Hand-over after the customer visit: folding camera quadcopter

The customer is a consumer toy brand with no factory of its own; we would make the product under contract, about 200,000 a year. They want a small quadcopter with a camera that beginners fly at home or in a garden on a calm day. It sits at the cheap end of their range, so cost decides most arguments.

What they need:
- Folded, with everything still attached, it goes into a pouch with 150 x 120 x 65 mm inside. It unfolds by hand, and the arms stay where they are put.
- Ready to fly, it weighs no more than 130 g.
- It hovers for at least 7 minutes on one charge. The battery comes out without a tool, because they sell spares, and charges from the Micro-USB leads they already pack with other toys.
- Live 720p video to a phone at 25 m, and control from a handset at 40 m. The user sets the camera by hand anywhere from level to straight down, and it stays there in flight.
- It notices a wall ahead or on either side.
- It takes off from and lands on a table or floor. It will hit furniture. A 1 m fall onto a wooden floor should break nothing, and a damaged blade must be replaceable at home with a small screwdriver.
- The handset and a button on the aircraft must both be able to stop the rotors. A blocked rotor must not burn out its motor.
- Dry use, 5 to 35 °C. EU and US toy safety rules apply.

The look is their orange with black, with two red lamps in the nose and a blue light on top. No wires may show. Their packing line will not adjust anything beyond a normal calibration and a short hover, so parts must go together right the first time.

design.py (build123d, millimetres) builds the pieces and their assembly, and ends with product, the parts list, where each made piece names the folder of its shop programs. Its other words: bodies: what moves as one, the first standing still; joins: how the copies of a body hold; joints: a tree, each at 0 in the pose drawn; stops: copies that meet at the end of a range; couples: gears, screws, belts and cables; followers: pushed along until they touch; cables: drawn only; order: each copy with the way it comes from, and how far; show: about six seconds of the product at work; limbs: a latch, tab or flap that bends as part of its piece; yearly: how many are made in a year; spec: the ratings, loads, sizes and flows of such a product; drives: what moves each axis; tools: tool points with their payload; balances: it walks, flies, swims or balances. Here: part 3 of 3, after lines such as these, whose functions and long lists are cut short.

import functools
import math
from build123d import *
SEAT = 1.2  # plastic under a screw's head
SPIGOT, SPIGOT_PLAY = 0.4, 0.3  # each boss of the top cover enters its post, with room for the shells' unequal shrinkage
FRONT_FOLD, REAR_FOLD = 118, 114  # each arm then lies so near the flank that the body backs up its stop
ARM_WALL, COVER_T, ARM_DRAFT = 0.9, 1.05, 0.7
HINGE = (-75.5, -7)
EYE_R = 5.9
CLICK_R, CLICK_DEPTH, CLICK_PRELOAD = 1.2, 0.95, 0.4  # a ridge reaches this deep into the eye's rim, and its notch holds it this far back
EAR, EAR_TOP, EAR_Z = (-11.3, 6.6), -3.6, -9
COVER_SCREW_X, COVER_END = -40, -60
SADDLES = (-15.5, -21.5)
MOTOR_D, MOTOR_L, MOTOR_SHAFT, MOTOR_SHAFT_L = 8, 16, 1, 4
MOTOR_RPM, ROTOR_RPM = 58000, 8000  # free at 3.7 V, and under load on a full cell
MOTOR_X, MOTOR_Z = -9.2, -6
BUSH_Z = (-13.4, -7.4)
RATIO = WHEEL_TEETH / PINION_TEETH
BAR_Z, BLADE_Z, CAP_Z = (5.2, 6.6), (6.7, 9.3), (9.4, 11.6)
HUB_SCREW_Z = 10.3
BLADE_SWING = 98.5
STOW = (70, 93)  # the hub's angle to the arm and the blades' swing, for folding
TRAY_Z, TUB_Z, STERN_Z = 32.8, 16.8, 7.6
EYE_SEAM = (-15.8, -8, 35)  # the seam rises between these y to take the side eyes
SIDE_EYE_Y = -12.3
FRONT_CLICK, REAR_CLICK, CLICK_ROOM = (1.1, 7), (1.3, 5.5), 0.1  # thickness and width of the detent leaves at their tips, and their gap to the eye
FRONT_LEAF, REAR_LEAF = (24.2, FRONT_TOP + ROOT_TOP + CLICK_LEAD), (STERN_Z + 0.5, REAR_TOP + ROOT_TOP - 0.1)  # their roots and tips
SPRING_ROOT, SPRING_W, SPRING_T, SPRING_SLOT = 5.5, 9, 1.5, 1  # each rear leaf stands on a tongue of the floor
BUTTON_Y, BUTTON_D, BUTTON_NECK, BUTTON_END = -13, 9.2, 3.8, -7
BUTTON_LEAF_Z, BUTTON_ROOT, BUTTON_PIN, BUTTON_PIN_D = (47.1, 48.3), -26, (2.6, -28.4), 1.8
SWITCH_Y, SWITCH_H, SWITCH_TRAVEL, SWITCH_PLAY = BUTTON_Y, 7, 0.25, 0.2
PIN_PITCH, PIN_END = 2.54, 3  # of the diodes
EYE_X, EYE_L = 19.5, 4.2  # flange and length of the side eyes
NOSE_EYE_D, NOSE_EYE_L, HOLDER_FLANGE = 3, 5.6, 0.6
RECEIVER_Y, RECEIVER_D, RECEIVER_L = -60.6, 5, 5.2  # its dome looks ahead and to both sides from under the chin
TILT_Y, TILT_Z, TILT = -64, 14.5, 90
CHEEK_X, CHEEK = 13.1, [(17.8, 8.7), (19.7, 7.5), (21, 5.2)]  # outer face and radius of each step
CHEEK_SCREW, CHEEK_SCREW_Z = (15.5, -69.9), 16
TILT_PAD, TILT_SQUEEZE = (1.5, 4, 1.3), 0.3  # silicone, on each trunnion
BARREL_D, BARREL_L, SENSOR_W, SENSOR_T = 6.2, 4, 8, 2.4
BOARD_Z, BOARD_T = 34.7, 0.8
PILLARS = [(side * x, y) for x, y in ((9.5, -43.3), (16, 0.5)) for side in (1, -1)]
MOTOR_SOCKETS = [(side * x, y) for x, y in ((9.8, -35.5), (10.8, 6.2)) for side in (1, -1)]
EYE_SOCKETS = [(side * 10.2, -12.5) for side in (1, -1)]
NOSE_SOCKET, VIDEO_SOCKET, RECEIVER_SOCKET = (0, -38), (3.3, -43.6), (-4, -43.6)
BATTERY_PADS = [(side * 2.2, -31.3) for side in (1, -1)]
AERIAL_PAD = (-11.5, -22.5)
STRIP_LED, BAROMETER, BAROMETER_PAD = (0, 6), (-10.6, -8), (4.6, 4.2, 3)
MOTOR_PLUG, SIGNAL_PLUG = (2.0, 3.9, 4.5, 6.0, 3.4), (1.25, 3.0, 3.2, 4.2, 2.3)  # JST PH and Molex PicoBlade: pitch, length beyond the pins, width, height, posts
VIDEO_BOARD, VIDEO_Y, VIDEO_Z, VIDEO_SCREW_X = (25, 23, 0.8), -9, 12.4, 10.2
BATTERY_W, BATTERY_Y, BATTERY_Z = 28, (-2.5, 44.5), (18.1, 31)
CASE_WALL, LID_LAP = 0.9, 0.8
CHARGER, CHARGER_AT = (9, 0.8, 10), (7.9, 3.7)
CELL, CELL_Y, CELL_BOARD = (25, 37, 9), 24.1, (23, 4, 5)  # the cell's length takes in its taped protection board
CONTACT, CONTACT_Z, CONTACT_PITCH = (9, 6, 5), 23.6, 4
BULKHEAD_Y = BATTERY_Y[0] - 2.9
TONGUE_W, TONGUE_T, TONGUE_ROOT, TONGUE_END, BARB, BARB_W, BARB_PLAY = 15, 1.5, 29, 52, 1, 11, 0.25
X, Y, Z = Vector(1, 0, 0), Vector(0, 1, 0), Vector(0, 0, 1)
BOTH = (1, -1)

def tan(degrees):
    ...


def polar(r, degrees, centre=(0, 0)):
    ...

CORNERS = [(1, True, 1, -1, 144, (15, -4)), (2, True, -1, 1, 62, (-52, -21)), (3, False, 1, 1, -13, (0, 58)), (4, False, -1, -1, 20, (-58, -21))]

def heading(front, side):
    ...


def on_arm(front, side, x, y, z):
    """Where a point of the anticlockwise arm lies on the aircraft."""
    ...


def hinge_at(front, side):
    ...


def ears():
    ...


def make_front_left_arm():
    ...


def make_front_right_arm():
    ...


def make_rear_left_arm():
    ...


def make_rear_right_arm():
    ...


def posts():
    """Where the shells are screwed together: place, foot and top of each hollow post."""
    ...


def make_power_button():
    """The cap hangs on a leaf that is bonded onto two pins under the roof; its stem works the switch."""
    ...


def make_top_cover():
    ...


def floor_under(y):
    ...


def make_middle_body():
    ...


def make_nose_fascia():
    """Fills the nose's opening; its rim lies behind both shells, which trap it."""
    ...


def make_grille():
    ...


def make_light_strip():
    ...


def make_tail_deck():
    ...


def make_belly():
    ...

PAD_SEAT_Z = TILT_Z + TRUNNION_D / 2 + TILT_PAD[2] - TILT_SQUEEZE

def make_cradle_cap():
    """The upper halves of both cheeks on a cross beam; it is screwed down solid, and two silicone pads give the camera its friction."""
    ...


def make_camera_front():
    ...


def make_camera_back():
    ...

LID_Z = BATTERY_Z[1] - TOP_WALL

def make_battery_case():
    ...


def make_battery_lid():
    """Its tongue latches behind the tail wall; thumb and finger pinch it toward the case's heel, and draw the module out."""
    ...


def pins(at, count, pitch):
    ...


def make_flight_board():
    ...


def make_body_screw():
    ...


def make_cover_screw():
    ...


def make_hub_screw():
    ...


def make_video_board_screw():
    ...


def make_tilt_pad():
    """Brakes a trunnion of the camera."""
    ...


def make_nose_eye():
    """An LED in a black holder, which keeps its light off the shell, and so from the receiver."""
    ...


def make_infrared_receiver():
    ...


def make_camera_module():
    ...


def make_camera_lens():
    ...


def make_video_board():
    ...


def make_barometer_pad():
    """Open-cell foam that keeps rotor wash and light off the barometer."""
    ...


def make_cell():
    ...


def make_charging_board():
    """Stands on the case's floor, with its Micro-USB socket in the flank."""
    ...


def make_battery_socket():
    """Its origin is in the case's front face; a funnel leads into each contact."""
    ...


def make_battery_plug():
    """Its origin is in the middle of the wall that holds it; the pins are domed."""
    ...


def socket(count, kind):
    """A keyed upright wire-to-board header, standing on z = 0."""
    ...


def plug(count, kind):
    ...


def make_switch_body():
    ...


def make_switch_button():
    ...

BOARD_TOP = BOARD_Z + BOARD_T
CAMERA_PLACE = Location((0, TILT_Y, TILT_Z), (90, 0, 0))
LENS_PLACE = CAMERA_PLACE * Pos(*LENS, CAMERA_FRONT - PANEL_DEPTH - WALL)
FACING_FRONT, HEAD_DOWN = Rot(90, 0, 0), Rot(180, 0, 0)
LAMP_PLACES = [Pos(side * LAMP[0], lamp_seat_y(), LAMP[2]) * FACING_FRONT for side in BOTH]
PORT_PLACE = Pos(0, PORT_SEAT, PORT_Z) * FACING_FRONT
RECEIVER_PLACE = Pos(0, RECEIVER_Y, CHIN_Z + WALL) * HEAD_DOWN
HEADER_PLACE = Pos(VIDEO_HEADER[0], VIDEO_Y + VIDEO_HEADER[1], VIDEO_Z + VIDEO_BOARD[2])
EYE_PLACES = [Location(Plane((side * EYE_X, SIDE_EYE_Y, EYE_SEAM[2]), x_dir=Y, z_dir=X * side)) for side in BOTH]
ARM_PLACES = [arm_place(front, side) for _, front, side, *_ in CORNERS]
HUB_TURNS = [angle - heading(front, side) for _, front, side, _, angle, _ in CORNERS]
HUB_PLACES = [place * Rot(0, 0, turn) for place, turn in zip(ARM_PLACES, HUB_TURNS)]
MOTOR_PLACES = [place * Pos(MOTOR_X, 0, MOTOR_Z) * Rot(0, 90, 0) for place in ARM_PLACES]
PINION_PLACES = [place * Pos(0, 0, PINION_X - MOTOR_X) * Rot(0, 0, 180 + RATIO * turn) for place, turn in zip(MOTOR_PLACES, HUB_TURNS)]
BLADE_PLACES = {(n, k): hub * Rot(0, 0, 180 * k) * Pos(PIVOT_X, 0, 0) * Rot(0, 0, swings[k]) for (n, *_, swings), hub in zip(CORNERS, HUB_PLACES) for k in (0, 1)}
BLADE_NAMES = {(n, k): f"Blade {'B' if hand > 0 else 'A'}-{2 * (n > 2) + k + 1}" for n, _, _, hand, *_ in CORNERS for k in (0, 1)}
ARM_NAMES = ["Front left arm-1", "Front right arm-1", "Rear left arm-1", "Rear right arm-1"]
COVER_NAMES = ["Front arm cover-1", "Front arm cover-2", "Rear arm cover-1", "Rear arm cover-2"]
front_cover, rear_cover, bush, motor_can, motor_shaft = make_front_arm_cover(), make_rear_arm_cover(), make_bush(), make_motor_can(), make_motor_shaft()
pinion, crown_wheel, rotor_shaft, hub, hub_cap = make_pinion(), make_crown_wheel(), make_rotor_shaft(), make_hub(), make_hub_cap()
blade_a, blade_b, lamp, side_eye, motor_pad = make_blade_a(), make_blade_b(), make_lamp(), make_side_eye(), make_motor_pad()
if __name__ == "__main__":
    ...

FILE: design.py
    body_screw, cover_screw, hub_screw, video_screw = make_body_screw(), make_cover_screw(), make_hub_screw(), make_video_board_screw()
    motor_socket, motor_plug, eye_socket, eye_plug = socket(2, MOTOR_PLUG), plug(2, MOTOR_PLUG), socket(2, SIGNAL_PLUG), plug(2, SIGNAL_PLUG)
    tilt_pad, video_plug = make_tilt_pad(), plug(4, SIGNAL_PLUG)
    assembly = Compound(children=[
        Location() * make_middle_body(),  # Middle body-1
        Location() * make_top_cover(),  # Top cover-1
        Location() * make_nose_fascia(),  # Nose fascia-1
        Location() * make_power_button(),  # Power button-1
        Location() * make_grille(),  # Grille-1
        Location() * make_light_strip(),  # Light strip-1
        Location() * make_tail_deck(),  # Tail deck-1
        Location() * make_belly(),  # Belly-1
        Location() * make_cradle_cap(),  # Cradle cap-1
        *[Location((side * (CHEEK_X + TILT_PAD[0] / 2), TILT_Y, PAD_SEAT_Z)) * tilt_pad for side in BOTH],  # Tilt pad
        *[place * lamp for place in LAMP_PLACES],  # Nose lamp
        PORT_PLACE * make_nose_eye(),  # Nose eye-1
        RECEIVER_PLACE * make_infrared_receiver(),  # Infrared receiver-1
        *[place * side_eye for place in EYE_PLACES],  # Side eye
        CAMERA_PLACE * make_camera_front(),  # Camera front-1
        CAMERA_PLACE * make_camera_back(),  # Camera back-1
        LENS_PLACE * make_camera_module(),  # Camera module-1
        LENS_PLACE * make_camera_lens(),  # Camera lens-1
        Location((0, VIDEO_Y, VIDEO_Z)) * make_video_board(),  # Video board-1
        Location((0, 0, BOARD_Z)) * make_flight_board(),  # Flight board-1
        Location((*BAROMETER, BOARD_TOP)) * make_barometer_pad(),  # Barometer pad-1
        Location((0, SWITCH_Y, BOARD_TOP)) * make_switch_body(),  # Switch body-1
        Location((0, SWITCH_Y, BOARD_TOP)) * make_switch_button(),  # Switch button-1
        *[Location((*at, BOARD_TOP)) * motor_socket for at in MOTOR_SOCKETS],  # Motor socket
        *[Location((*at, BOARD_TOP)) * motor_plug for at in MOTOR_SOCKETS],  # Motor plug
        *[Location((*at, BOARD_TOP)) * eye_socket for at in EYE_SOCKETS],  # Eye socket
        *[Location((*at, BOARD_TOP)) * eye_plug for at in EYE_SOCKETS],  # Eye plug
        Location((*NOSE_SOCKET, BOARD_TOP)) * socket(6, SIGNAL_PLUG),  # Nose socket-1
        Location((*NOSE_SOCKET, BOARD_TOP)) * plug(6, SIGNAL_PLUG),  # Nose plug-1
        Location((*VIDEO_SOCKET, BOARD_TOP)) * socket(4, SIGNAL_PLUG),  # Video socket-1
        *[place * video_plug for place in (Location((*VIDEO_SOCKET, BOARD_TOP)), HEADER_PLACE)],  # Video plug
        Location((*RECEIVER_SOCKET, BOARD_TOP)) * socket(3, SIGNAL_PLUG),  # Receiver socket-1
        Location((*RECEIVER_SOCKET, BOARD_TOP)) * plug(3, SIGNAL_PLUG),  # Receiver plug-1
        Location() * make_battery_case(),  # Battery case-1
        Location() * make_battery_lid(),  # Battery lid-1
        Location((0, CELL_Y, BATTERY_Z[0] + CASE_WALL)) * make_cell(),  # Cell-1
        Location((*CHARGER_AT, BATTERY_Z[0] + CASE_WALL)) * make_charging_board(),  # Charging board-1
        Location((0, BATTERY_Y[0], CONTACT_Z)) * make_battery_socket(),  # Battery socket-1
        Location((0, BULKHEAD_Y, CONTACT_Z)) * make_battery_plug(),  # Battery plug-1
        ARM_PLACES[0] * make_front_left_arm(),  # Front left arm-1
        ARM_PLACES[1] * make_front_right_arm(),  # Front right arm-1
        ARM_PLACES[2] * make_rear_left_arm(),  # Rear left arm-1
        ARM_PLACES[3] * make_rear_right_arm(),  # Rear right arm-1
        *[place * front_cover for place in ARM_PLACES[:2]],  # Front arm cover
        *[place * rear_cover for place in ARM_PLACES[2:]],  # Rear arm cover
        *[place * Pos(0, 0, z) * bush for place in ARM_PLACES for z in BUSH_Z],  # Bush
        *[place * motor_can for place in MOTOR_PLACES],  # Motor can
        *[place * motor_shaft for place in MOTOR_PLACES],  # Motor shaft

        *[place * Pos(sum(SADDLES) / 2, 0, -ARM_WALL) * motor_pad for place in ARM_PLACES],  # Motor pad
        *[place * pinion for place in PINION_PLACES],  # Pinion
        *[place * crown_wheel for place in HUB_PLACES],  # Crown wheel
        *[place * rotor_shaft for place in HUB_PLACES],  # Rotor shaft
        *[place * hub for place in HUB_PLACES],  # Hub
        *[place * hub_cap for place in HUB_PLACES],  # Hub cap
        *[place * blade_a for key, place in BLADE_PLACES.items() if "A" in BLADE_NAMES[key]],  # Blade A
        *[place * blade_b for key, place in BLADE_PLACES.items() if "A" not in BLADE_NAMES[key]],  # Blade B
        *[place * Pos(0, 0, HUB_SCREW_Z) * hub_screw for place in HUB_PLACES],  # Hub screw
        *[place * Pos(*at, EAR_Z - SEAT) * HEAD_DOWN * cover_screw for place in ARM_PLACES for at in [*ears(), (COVER_SCREW_X, 0)]],  # Cover screw
        *[Location((side * CHEEK_SCREW[0], CHEEK_SCREW[1], CHEEK_SCREW_Z)) * cover_screw for side in BOTH],  # Cover screw
        *[Location((*at, top - SPIGOT - SEAT)) * HEAD_DOWN * body_screw for at, _, top in posts()],  # Body screw
        *[Location((*at, BOARD_TOP)) * cover_screw for at in PILLARS],  # Cover screw
        *[Location((*at, floor_under(at[1]) - SEAT)) * HEAD_DOWN * cover_screw for at in PILLARS],  # Cover screw
        *[Location((side * VIDEO_SCREW_X, VIDEO_Y, VIDEO_Z + VIDEO_BOARD[2])) * video_screw for side in BOTH],  # Video board screw
    ])


# ---------------------------------------------------------------- the product
ORANGE, BLACK = "#f26a21 plastic", "#1e1e22 plastic"
MOTOR = f"coreless motor {MOTOR_D} x {MOTOR_L}, knurled shaft {MOTOR_SHAFT}, 3.7 V, {MOTOR_RPM} rpm, 1.5 A continuous, 2 A peak"
CAMERA_UNIT, SWITCH = "720p camera module 8 x 8 with lens and ribbon", "tactile switch 6 x 6 x 7, surface mount, 1.6 N"


def moulded(name, finish=BLACK, material="ABS"):
    return {name: {"folder": name.lower().replace(" ", "_"), "material": material, "finish": finish}}


def bought(name, unit, material, finish, grams):
    return {name: {"bought": unit, "material": material, "finish": finish, "grams": grams}}


def copies(name, first, last):
    return [f"{name}-{k}" for k in range(first, last + 1)]


PIECES = {
    **moulded("Top cover", ORANGE), **moulded("Middle body", ORANGE), **moulded("Nose fascia", ORANGE), **moulded("Power button", ORANGE),
    **moulded("Grille"), **moulded("Tail deck"), **moulded("Light strip", "#4a5590 plastic", "PC"),
    **moulded("Belly"), **moulded("Cradle cap"), **moulded("Camera front"), **moulded("Camera back"),
    **moulded("Battery case"), **moulded("Battery lid"),
    **moulded("Front left arm"), **moulded("Front right arm"), **moulded("Rear left arm"), **moulded("Rear right arm"),
    **moulded("Front arm cover"), **moulded("Rear arm cover"),
    **moulded("Pinion", "white plastic", "PA6"), **moulded("Crown wheel", "white plastic", "acetal (POM)"),
    **moulded("Hub"), **moulded("Hub cap"), **moulded("Blade A", "#2c2c32 plastic", "PP"), **moulded("Blade B", "#2c2c32 plastic", "PP"),
    "Rotor shaft": {"folder": "rotor_shaft", "material": "stainless steel 304", "finish": "steel"},
    "Flight board": {"folder": "flight_board", "material": "FR4", "finish": "green"},
    **bought("Motor can", MOTOR, "steel, nickel plated", "nickel", 3.3), **bought("Motor shaft", MOTOR, "stainless steel", "steel", 0.15),
    **bought("Motor pad", "self-adhesive silicone strip, 40 Shore A", "silicone", "black rubber", 0.03),
    **bought("Tilt pad", "self-adhesive silicone strip, 60 Shore A", "silicone", "black rubber", 0.01),
    **bought("Bush", "sintered bronze bush 1.5 x 4 x 2", "sintered bronze, oil-soaked", "bronze", 0.14),
    **bought("Nose lamp", "LED 4 mm red, 2 V 10 mA", "epoxy", "#9c0f22 plastic", 0.15),
    **bought("Infrared receiver", "infrared receiver module 38 kHz, 940 nm, 3 V, with all-round dome 5 mm", "epoxy", "#08080a plastic", 0.2),
    **bought("Nose eye", "infrared LED 3 mm in a black 4 mm holder, 940 nm, 1.3 V 15 mA", "epoxy", "#08080a plastic", 0.14),
    **bought("Side eye", "infrared LED 4 mm, 940 nm, 1.3 V 15 mA", "epoxy", "#08080a plastic", 0.15),
    **bought("Camera module", CAMERA_UNIT, "plastic and silicon", "black plastic", 0.6), **bought("Camera lens", CAMERA_UNIT, "glass", "#c8304c plastic", 0.02),
    **bought("Video board", "2.4 GHz Wi-Fi video module, 3.7 V 0.25 A, with 1.25 mm header", "FR4 with shield can", "green", 2.2),
    **bought("Barometer pad", "self-adhesive open-cell foam pad", "foam", "black foam", 0.01),
    **bought("Switch body", SWITCH, "pa6", "black plastic", 0.25), **bought("Switch button", SWITCH, "pom", "grey plastic", 0.05),
    **bought("Motor socket", "JST PH header, 2 pins, 2 A", "pa6", "white plastic", 0.1), **bought("Motor plug", "JST PH housing, 2 contacts, 2 A", "pa6", "white plastic", 0.08),
    **bought("Eye socket", "1.25 mm header, 2 pins, 1 A", "pa6", "white plastic", 0.05), **bought("Eye plug", "1.25 mm housing, 2 contacts, 1 A", "pa6", "white plastic", 0.03),
    **bought("Nose socket", "1.25 mm header, 6 pins, 1 A", "pa6", "white plastic", 0.12), **bought("Nose plug", "1.25 mm housing, 6 contacts, 1 A", "pa6", "white plastic", 0.08),
    **bought("Video socket", "1.25 mm header, 4 pins, 1 A", "pa6", "white plastic", 0.08), **bought("Video plug", "1.25 mm housing, 4 contacts, 1 A", "pa6", "white plastic", 0.05),
    **bought("Receiver socket", "1.25 mm header, 3 pins, 1 A", "pa6", "white plastic", 0.06), **bought("Receiver plug", "1.25 mm housing, 3 contacts, 1 A", "pa6", "white plastic", 0.04),
    **bought("Charging board", "one-cell lithium charger module, Micro-USB 5 V, 4.2 V 0.6 A, with lamp", "FR4 with steel socket", "green", 0.35),
    **bought("Cell", "lithium polymer pouch cell 902535, 3.7 V, 650 mAh, 25 C, with thermistor and protection board opening at 8.7 to 9.9 A", "foil pouch, lithium polymer", "silver foil", 16),
    **bought("Battery socket", "polarised two-pole battery socket, 4 mm pitch, 10 A", "pa6 and brass", "red plastic", 0.4),
    **bought("Battery plug", "polarised two-pole battery plug with leads, 4 mm pitch, 10 A", "pa6 and brass", "red plastic", 0.4),
    "Body screw": {"bought": "TAPPING 1.7x6"}, "Cover screw": {"bought": "TAPPING 1.4x5", "finish": "blackened steel"},
    "Hub screw": {"bought": "TAPPING 1.4x6", "finish": "blackened steel"}, "Video board screw": {"bought": "TAPPING 1.4x4"},
}

BODIES = {"body": ["Middle body-1"], "camera": ["Camera front-1", "Camera back-1", "Camera module-1", "Camera lens-1"],
          "battery": ["Battery case-1", "Battery lid-1", "Cell-1", "Battery socket-1", "Charging board-1"], "plunger": ["Switch button-1"]}
SOCKETS = [*copies("Motor socket", 1, 4), *copies("Eye socket", 1, 2), "Nose socket-1", "Video socket-1", "Receiver socket-1"]
PLUGS = [name.replace("socket", "plug") for name in SOCKETS]
NOSE_INSERTS, TILT_PADS = ["Nose lamp-1", "Nose lamp-2", "Nose eye-1"], copies("Tilt pad", 1, 2)
JOINS = [
    *[[name, "Top cover-1", "glue"] for name in ("Grille-1", "Light strip-1", "Power button-1", "Tail deck-1")],
    *[[name, "Nose fascia-1", "glue"] for name in NOSE_INSERTS],
    *[[name, "Middle body-1", "glue"] for name in (*copies("Side eye", 1, 2), "Infrared receiver-1")],
    *[[name, "Cradle cap-1", "glue"] for name in TILT_PADS],
    *[[name, "Flight board-1", "solder"] for name in (*SOCKETS, "Switch body-1")],
    *[[a, b, "press"] for a, b in zip([*PLUGS, "Video plug-2"], [*SOCKETS, "Video board-1"])],  # the plugs hold by their contacts and friction locks, and pull out by hand
    ["Camera back-1", "Camera front-1", "glue"], ["Camera module-1", "Camera front-1", "glue"], ["Camera lens-1", "Camera module-1", "glue"],
    ["Barometer pad-1", "Flight board-1", "glue"], ["Battery plug-1", "Middle body-1", "glue"],
    ["Battery lid-1", "Battery case-1", "glue"],  # solvent-bonded, which spares the cell an ultrasonic weld's shaking
    ["Charging board-1", "Battery case-1", "glue"],
    ["Cell-1", "Battery case-1", "glue"],  # by double-sided tape
]
LATCH_BEND, BUTTON_BEND, FRONT_BEND, REAR_BEND = 5.8, 2, 3.6, 8
JOINTS = [
    {"name": "tilt", "type": "hinge", "on": "body", "moves": "camera", "at": [0, TILT_Y, TILT_Z], "axis": [1, 0, 0], "range": [0, TILT], "holds_by": ["Camera front-1", "Tilt pad-1"]},
    {"name": "battery", "type": "slide", "on": "body", "moves": "battery", "at": [0, CELL_Y, CONTACT_Z], "axis": [0, 1, 0], "range": [0, 50], "comes_out": True,
     "after": {"latch": LATCH_BEND}, "holds_by": ["Battery lid-1", "Top cover-1"]},
    {"name": "switch", "type": "slide", "on": "body", "moves": "plunger", "at": [0, SWITCH_Y, BOARD_TOP], "axis": [0, 0, -1], "range": [0, SWITCH_TRAVEL]},
]
LIMBS = [
    {"name": "button", "of": "Power button-1", "box": [[-BUTTON_D, BUTTON_ROOT, BOARD_TOP], [BUTTON_D, BUTTON_END + 1, 52]],
     "at": [0, BUTTON_ROOT, sum(BUTTON_LEAF_Z) / 2], "axis": [-1, 0, 0], "range": [0, BUTTON_BEND]},
    {"name": "latch", "of": "Battery lid-1", "box": [[-TONGUE_W / 2 - 0.3, TONGUE_ROOT, LID_Z - 0.8], [TONGUE_W / 2 + 0.3, TONGUE_END + 1, LID_Z + 3]],
     "at": [0, TONGUE_ROOT, BATTERY_Z[1] - TONGUE_T / 2], "axis": [-1, 0, 0], "range": [0, LATCH_BEND]},
]
FOLLOWERS = [{"joint": "switch", "between": ["Switch button-1", "button"], "toward": -1}]
STOPS = [{"joint": "tilt", "at": 0, "between": ["Camera front-1", "Belly-1"]}, {"joint": "tilt", "at": TILT, "between": ["Camera front-1", "Cradle cap-1"]}]
COUPLES, DRIVES, ARM_GROUPS, ROTOR_STEPS = [], [], [], []
UP, DOWN = [0, 0, 1], [0, 0, -1]


def stowed(n):
    """Joint values that lay both blades of one rotor along their arm."""
    _, _, _, hand, _, swings = CORNERS[n - 1]
    return {f"rotor {n}": (STOW[0] - hand * HUB_TURNS[n - 1]) % 360, f"blade {n}a": hand * STOW[1] - swings[0], f"blade {n}b": -hand * STOW[1] - swings[1]}


for n, front, side, hand, _, swings in CORNERS:
    arm_name, cover_name, blades = ARM_NAMES[n - 1], COVER_NAMES[n - 1], [BLADE_NAMES[n, k] for k in (0, 1)]
    bushes, screws = copies("Bush", 2 * n - 1, 2 * n), copies("Cover screw", 3 * n - 2, 3 * n)
    can, spindle, pad, pinion_name, wheel, shaft, hub_name, cap, hub_screw_name = (
        f"{piece}-{n}" for piece in ("Motor can", "Motor shaft", "Motor pad", "Pinion", "Crown wheel", "Rotor shaft", "Hub", "Hub cap", "Hub screw"))
    outward, (x, y) = [*polar(1, heading(front, side)), 0], hinge_at(front, side)
    fold = FRONT_FOLD if front else REAR_FOLD
    BODIES |= {f"arm {n}": [arm_name, cover_name, can, pad, *bushes, *screws], f"motor {n}": [spindle, pinion_name], f"rotor {n}": [wheel, shaft, hub_name, cap, hub_screw_name]}
    JOINS += [*[[name, cover_name, "press"] for name in bushes], [pinion_name, spindle, "press"], [shaft, wheel, "press"], [pad, arm_name, "glue"],
              [cover_name, arm_name, "snap"]]
    first = stowed(n) | (stowed(n + 2) | {f"fold {n + 2}": REAR_FOLD} if front else {})  # the rear arms fold first
    JOINTS += [
        {"name": f"fold {n}", "type": "hinge", "on": "body", "moves": f"arm {n}", "at": list(on_arm(front, side, *HINGE, MOTOR_Z)), "axis": [0, 0, -hand], "range": [0, fold],
         "after": first, "holds_by": [arm_name, "Middle body-1"], "lifted": True},
        {"name": f"rotor {n}", "type": "hinge", "on": f"arm {n}", "moves": f"rotor {n}", "at": list(on_arm(front, side, 0, 0, BUSH_Z[1])), "axis": [0, 0, hand]},
        {"name": f"motor {n}", "type": "hinge", "on": f"arm {n}", "moves": f"motor {n}", "at": list(MOTOR_PLACES[n - 1].position), "axis": [hand * v for v in outward]},
    ]
    for k, letter in enumerate("ab"):
        BODIES[f"blade {n}{letter}"] = [blades[k]]
        JOINTS += [{"name": f"blade {n}{letter}", "type": "hinge", "on": f"rotor {n}", "moves": f"blade {n}{letter}", "at": list(BLADE_PLACES[n, k].position + Z * sum(BLADE_Z) / 2),
                    "axis": UP, "range": [-BLADE_SWING - swings[k], BLADE_SWING - swings[k]], "holds_by": "load"}]
        STOPS += [{"joint": f"blade {n}{letter}", "at": end, "between": [blades[k], hub_name]} for end in JOINTS[-1]["range"]]
    STOPS += [{"joint": f"fold {n}", "at": end, "between": [arm_name, "Middle body-1"]} for end in (0, fold)]
    crest = abs(x) - EYE_R + CLICK_DEPTH
    if front:
        (root, tip), inner, half, pivot = FRONT_LEAF, crest - 3, FRONT_CLICK[1] / 2 + 0.6, (crest - 1.1, FRONT_LEAF[0])
    else:
        (root, tip), inner, half, pivot = (STERN_Z - 0.2, REAR_LEAF[1]), SPRING_ROOT, (SPRING_W + SPRING_SLOT) / 2, (SPRING_ROOT, STERN_Z + SPRING_T / 2)
    x0, x1 = sorted((side * inner, side * (crest + 0.5)))
    LIMBS += [{"name": f"click {n}", "of": "Middle body-1", "box": [[x0, y - half, root], [x1, y + half, tip + 0.2]],
               "at": [side * pivot[0], y, pivot[1]], "axis": [0, -side, 0], "range": [0, FRONT_BEND if front else REAR_BEND]}]
    FOLLOWERS += [{"joint": f"click {n}", "between": [f"click {n}", arm_name], "toward": -1}]
    COUPLES += [{"follows": f"motor {n}", "drive": f"rotor {n}", "ratio": RATIO, "between": [pinion_name, wheel]}]
    DRIVES += [{"joint": f"rotor {n}", "by": [can, spindle], "rated": 0.0038, "peak": 0.005, "speed": 6 * ROTOR_RPM, "brake": False}]  # at 1.5 A and 2 A
    ARM_GROUPS += [
        {"group": f"motor {n}", "steps": [{"put": [can, spindle]}, {"put": [pinion_name], "from": outward, "travel": 8}]},
        {"group": f"drive {n}", "steps": [{"put": [cover_name]}, {"put": [bushes[0]], "from": DOWN, "travel": 40}, {"put": [bushes[1]], "from": UP, "travel": 8},
                                          {"put": [f"@motor {n}"], "from": UP, "travel": 12}, {"put": [shaft], "from": DOWN, "travel": 48}, {"put": [wheel], "from": UP, "travel": 10}]},
        {"group": f"arm {n}", "steps": [{"put": [arm_name]}, {"put": [pad], "from": DOWN, "travel": 14}, {"put": [f"@drive {n}"], "from": DOWN, "travel": 24}, {"put": screws, "from": DOWN, "travel": 10}]},
    ]
    ROTOR_STEPS += [
        {"group": f"propeller {n}", "steps": [{"put": [hub_name]}, {"put": blades, "from": UP, "travel": 8}, {"put": [cap], "from": UP, "travel": 4}]},
        {"put": [f"@propeller {n}"], "from": UP, "travel": 10}, {"put": [hub_screw_name], "from": UP, "travel": 10},
    ]

ORDER = [
    *ARM_GROUPS,
    {"group": "board", "steps": [{"put": ["Flight board-1"]}, {"put": ["Switch body-1", "Switch button-1"], "from": UP, "travel": 5}, {"put": [*SOCKETS, "Barometer pad-1"], "from": UP, "travel": 5},
                                 {"put": ["Battery plug-1"], "from": DOWN, "travel": 5}]},
    {"group": "nose", "steps": [{"put": ["Nose fascia-1"]}, {"put": NOSE_INSERTS, "from": [0, 1, 0], "travel": 18}]},
    {"group": "cap", "steps": [{"put": ["Cradle cap-1"]}, {"put": TILT_PADS, "from": DOWN, "travel": 6}]},
    {"group": "top", "steps": [{"put": ["Top cover-1"]}, {"put": ["Grille-1", "Light strip-1", "Power button-1"], "from": DOWN, "travel": 36}, {"put": ["Tail deck-1"], "from": UP, "travel": 10}]},
    {"group": "camera", "steps": [{"put": ["Camera front-1"]}, {"put": ["Camera module-1", "Camera lens-1"], "from": [0, 1, 0], "travel": 12}, {"put": ["Camera back-1"], "from": [0, 1, 0], "travel": 6}]},
    {"group": "belly", "steps": [{"put": ["Belly-1"]}, {"put": ["Video board-1"], "from": UP, "travel": 10}, {"put": copies("Video board screw", 1, 2), "from": UP, "travel": 12},
                                 {"put": ["@camera"], "from": UP, "travel": 18}, {"put": ["@cap"], "from": UP, "travel": 14}, {"put": copies("Cover screw", 13, 14), "from": UP, "travel": 14},
                                 {"put": ["Video plug-2"], "from": UP, "travel": 10}]},
    {"group": "battery", "steps": [{"put": ["Battery case-1"]}, {"put": ["Cell-1", "Battery socket-1", "Charging board-1"], "from": UP, "travel": 14}, {"put": ["Battery lid-1"], "from": UP, "travel": 8}]},
    {"put": ["Middle body-1"]},
    *[{"put": [f"@arm {n}"], "from": UP, "travel": 14} for n in (3, 4, 1, 2)],
    {"put": ["@board"], "from": UP, "travel": 24},
    {"put": copies("Cover screw", 15, 18), "from": UP, "travel": 14},
    {"put": [*copies("Side eye", 1, 2), "Infrared receiver-1"], "from": UP, "travel": 14},
    {"put": ["@nose"], "from": UP, "travel": 10},
    {"put": PLUGS, "from": UP, "travel": 8},
    {"put": ["@top"], "from": UP, "travel": 36},
    {"put": copies("Body screw", 1, 6), "from": DOWN, "travel": 40},
    {"put": ["@belly"], "from": DOWN, "travel": 28},
    {"put": copies("Cover screw", 19, 22), "from": DOWN, "travel": 22},
    *ROTOR_STEPS,
    {"put": ["@battery"], "from": [0, 1, 0], "travel": 52},
]


def lead(d, finish, corners):
    """A lead through corners (body, point), each rounded to the least radius that it bears."""
    points, radius = [Vector(p) for _, p in corners], 3.4 * d + 0.1
    ways = [(b - a).normalized() for a, b in zip(points, points[1:])]
    through = [(corners[0][0], points[0], ways[0])]
    for (body, _), p, before, after in zip(corners[1:], points[1:], ways, ways[1:]):
        turn = before.get_angle(after)
        back, crest = radius * tan(turn / 2), (after - before).normalized() * radius * tan(turn / 2) * tan(turn / 4)
        middle = [(body, p + crest, (before + after).normalized())] if turn > 45 else []
        through += [(body, p - before * back, before), *middle, (body, p + after * back, after)]
    through += [(corners[-1][0], points[-1], ways[-1])]
    return {"d": d, "finish": f"{finish} plastic", "through": [[body, list(p), list(way)] for body, p, way in through]}


def fixed(body, *points):
    return [(body, p) for p in points]


def motor_lead(n, k):
    """From the brush cap along the arm, round the hinge sleeve, and through a slack bight to the motor's plug."""
    _, front, side, hand, *_ = CORNERS[n - 1]
    z, tail = MOTOR_Z + (k - 0.5), MOTOR_X - MOTOR_L
    way = [(tail + 0.8, 2 * k - 1), (tail - 3, 2 * k - 1), (COVER_SCREW_X + 4, 3.2), (COVER_END - 4.4, 3.2), polar(4.55, 140, HINGE)]
    (x, y), plug_top = MOTOR_SOCKETS[0 if front else 2], BOARD_TOP + MOTOR_PLUG[3] + 1
    pin = x + (k - 0.5) * MOTOR_PLUG[0]
    if front:
        inside = [(18.2, -24.2, 36.5 + k), (15.5 + k, -18.5 + k, 39 + k), (pin, -20 + k, 45.4), (pin, y, 45.4), (pin, y, plug_top)]
    else:  # up behind the bay's side wall
        inside = [(16.2, 24.5, 12.5 + k), (17, 15 + 1.2 * k, 12.5 + k), (16.6, 15 + 1.2 * k, 35), (16, y + 0.8 * k, 40), (pin + 3.4, y + 0.8 * k, 45.1), (pin, y, 45.1), (pin, y, plug_top)]
    plus, minus = ("white", "black") if hand > 0 else ("red", "blue")
    return lead(0.7, plus if (k == 0) == (side > 0) else minus, fixed(f"arm {n}", *[on_arm(front, side, *p, z) for p in way]) + fixed("body", *[(side * x, y, z) for x, y, z in inside]))


SIGNAL_TOP = BOARD_TOP + SIGNAL_PLUG[3] + 1
CABLES = [motor_lead(n, k) for n, *_ in CORNERS for k in (0, 1)]
for k, (x, y) in enumerate(pins(NOSE_SOCKET, 6, SIGNAL_PLUG[0])):
    place = (LAMP_PLACES[1], PORT_PLACE * Pos(0, 0, -HOLDER_FLANGE), LAMP_PLACES[0])[k // 2].position
    end = place + Vector((k % 2 - 0.5) * PIN_PITCH, PIN_END, 0)
    CABLES += [lead(0.5, ("red", "black")[k % 2], fixed("body", (x, y, SIGNAL_TOP), (x, y, 45), (x, -49, 45), (end.X, -58 + 0.8 * (k in (0, 5)), end.Z), end))]
for side, at in zip(BOTH, EYE_SOCKETS):
    for k, (x, y) in enumerate(pins(at, 2, SIGNAL_PLUG[0])):
        pin = SIDE_EYE_Y + (k - 0.5) * PIN_PITCH
        CABLES += [lead(0.5, ("red", "black")[k], fixed("body", (side * (EYE_X - PIN_END), pin, EYE_SEAM[2]), (side * 14.5, pin, EYE_SEAM[2]), (side * 14.5, pin, 43.5), (x, y, 43.5), (x, y, SIGNAL_TOP)))]
for colour, (x, y), (leg_x, _) in zip(("yellow", "black", "red"), pins(RECEIVER_SOCKET, 3, SIGNAL_PLUG[0]), pins((0, 0), 3, PIN_PITCH / 2)):
    end = RECEIVER_PLACE.position + Vector(leg_x, 0, PIN_END)
    CABLES += [lead(0.5, colour, fixed("body", (x, y, SIGNAL_TOP), (x, y, 43), (x, -49, 43), (leg_x, RECEIVER_Y, 38), end))]
for colour, (x, y) in zip(("red", "black", "yellow", "white"), pins(VIDEO_SOCKET, 4, SIGNAL_PLUG[0])):
    end = HEADER_PLACE.position + Vector(x - VIDEO_SOCKET[0], 0, SIGNAL_PLUG[3] + 1)  # 25 mm of it hang out of the floor's window for plugging in
    way = [(x, y, SIGNAL_TOP), (x, y, 43), (x, y - 4, 43), (x, y - 4, 28), (x, -40, 22.5), (end.X, -33, 21), (end.X, -27, 28), (end.X, end.Y, 28), end]
    CABLES += [lead(0.5, colour, fixed("body", *way))]
for colour, (x, y), side in zip(("red", "black"), BATTERY_PADS, BOTH):
    pole, cell_end = side * CONTACT_PITCH / 2, CELL_Y - CELL[1] / 2
    CABLES += [lead(1.4, colour, fixed("body", (pole, BULKHEAD_Y - 3, CONTACT_Z), (x, y, CONTACT_Z), (x, y, BOARD_Z))),
               lead(1.4, colour, fixed("battery", (pole, cell_end, CONTACT_Z), (pole, BATTERY_Y[0] + CONTACT[1] - 0.8, CONTACT_Z))),
               lead(0.5, colour, fixed("battery", *[(CHARGER_AT[0] + 1.5 * pole, y, CONTACT_Z) for y in (cell_end, CHARGER_AT[1] + CHARGER[1] / 2)]))]
SENSOR_BACK = (LENS_PLACE * Pos(0, 0, -BARREL_L - SENSOR_T)).position
CABLES += [  # the camera's ribbon with its bight for tilting, and the aerial
    lead(0.2, "#b8742a", fixed("camera", SENSOR_BACK, SENSOR_BACK + Y * 10.4)
         + fixed("body", (-3, -48, 13.8), (-3, -47, 9), (-3, -40, 9), (-3, -39, 15.5), (-3, -33, 15.5), (-3, -32, 9), (-3, -26, 9), (-3, -25, 13.9), (-3, VIDEO_Y - 11, 13.9))),
    lead(0.5, "white", fixed("body", (*AERIAL_PAD, BOARD_TOP), (*AERIAL_PAD, 39.5), (-6.2, -19, 39.5), (-6.2, 3, 39.5))),
]

NUMBERS = [n for n, *_ in CORNERS]
BLADES_OUT = {f"blade {n}{letter}": -swings[k] for n, *_, swings in CORNERS for k, letter in enumerate("ab")}
SHOW = [
    {"move": {"button": BUTTON_BEND}, "seconds": 0.3}, {"light": True, "move": {"button": 0}, "seconds": 0.3},
    {"move": BLADES_OUT | {f"rotor {n}": 360 for n in NUMBERS}, "seconds": 1},
    {"move": {"tilt": TILT} | {f"rotor {n}": 1440 for n in NUMBERS}, "seconds": 1.5, "steady": True},
    {"move": {"tilt": 0} | {f"rotor {n}": 2160 + stowed(n)[f"rotor {n}"] for n in NUMBERS}, "seconds": 1.5},
    {"move": {name: value for n in NUMBERS for name, value in stowed(n).items() if "blade" in name}, "seconds": 0.7},
    {"move": {"fold 3": REAR_FOLD, "fold 4": REAR_FOLD}, "seconds": 0.9}, {"move": {"fold 1": FRONT_FOLD, "fold 2": FRONT_FOLD}, "seconds": 0.9},
]

# Supply rails
#   Cell, 3.0 to 4.2 V, 4.2 A in hover and 8 A at most: cell, two 22 AWG leads, battery socket and plug, two 22 AWG leads, J1 on the flight board.
#     These leads have insulation for 125 deg C.
#     The plug's leads are soldered to the board on the bench. The cell's protection board is the fuse, and opens at 8.7 to 9.9 A, below the contacts' 10 A.
#   5 V, 0.6 A: an ordinary Micro-USB lead into the flank of the module, once it is out; two leads from the charging board to the cell.
#   Switched cell, 0.4 A: latched on by the power switch through Q5; feeds the regulator, nose lamps and eyes, and from J9 the video board, by four leads plugged at both ends.
#   3.0 V, 0.1 A: regulator U5; feeds controller, radio, gyro, barometer and infrared receiver.
# Motors 1 to 4, 1.2 A each in hover: low-side switches Q1 to Q4 with a diode and a shunt (R31 to R34) each, sockets J2 to J5, two 28 AWG leads
# through the hinge eye and the arm. The controller reads each shunt through an amplifier (U6 to U9) in every pulse and holds that motor to 2 A, from rest too,
# and the whole aircraft to 8 A;
# it stops all four when one has stayed at 2 A under 40% duty for 0.3 s, which is a stall.
# Nose lamps and nose eye: six leads from J8. Q7 switches the nose lamps and the strip's lamp, which takes 4 mA from the cell.
# Eyes: Q8 to Q10 pulse the left (J6), the right (J7) and the nose eye in turn at 38 kHz; the receiver under the chin, on three leads from J11,
# sees the echo from any of these ways. Camera: ribbon to the video board.
# The rotors lift about 1.6 times the weight on a full cell, which lasts about 8 minutes.
# There are no brakes or encoders. The power button resets the controller by a wire of its own, which turns the motor switches off whatever
# the program does; the handset's stop command turns them off too.
product = {
    "name": "MD-E90 folding camera quadcopter", "yearly": 200000,
    "pieces": PIECES, "bodies": BODIES, "joins": JOINS, "joints": JOINTS, "stops": STOPS, "limbs": LIMBS, "followers": FOLLOWERS,
    "couples": COUPLES, "drives": DRIVES, "cables": CABLES, "order": ORDER, "show": SHOW, "balances": True,
    "tools": [{"on": "Camera front-1", "at": list(LENS_PLACE.position), "payload_kg": 0}],
    "spec": {"grams": 100, "volts": 3.7, "size": [None, None, 55]},
}
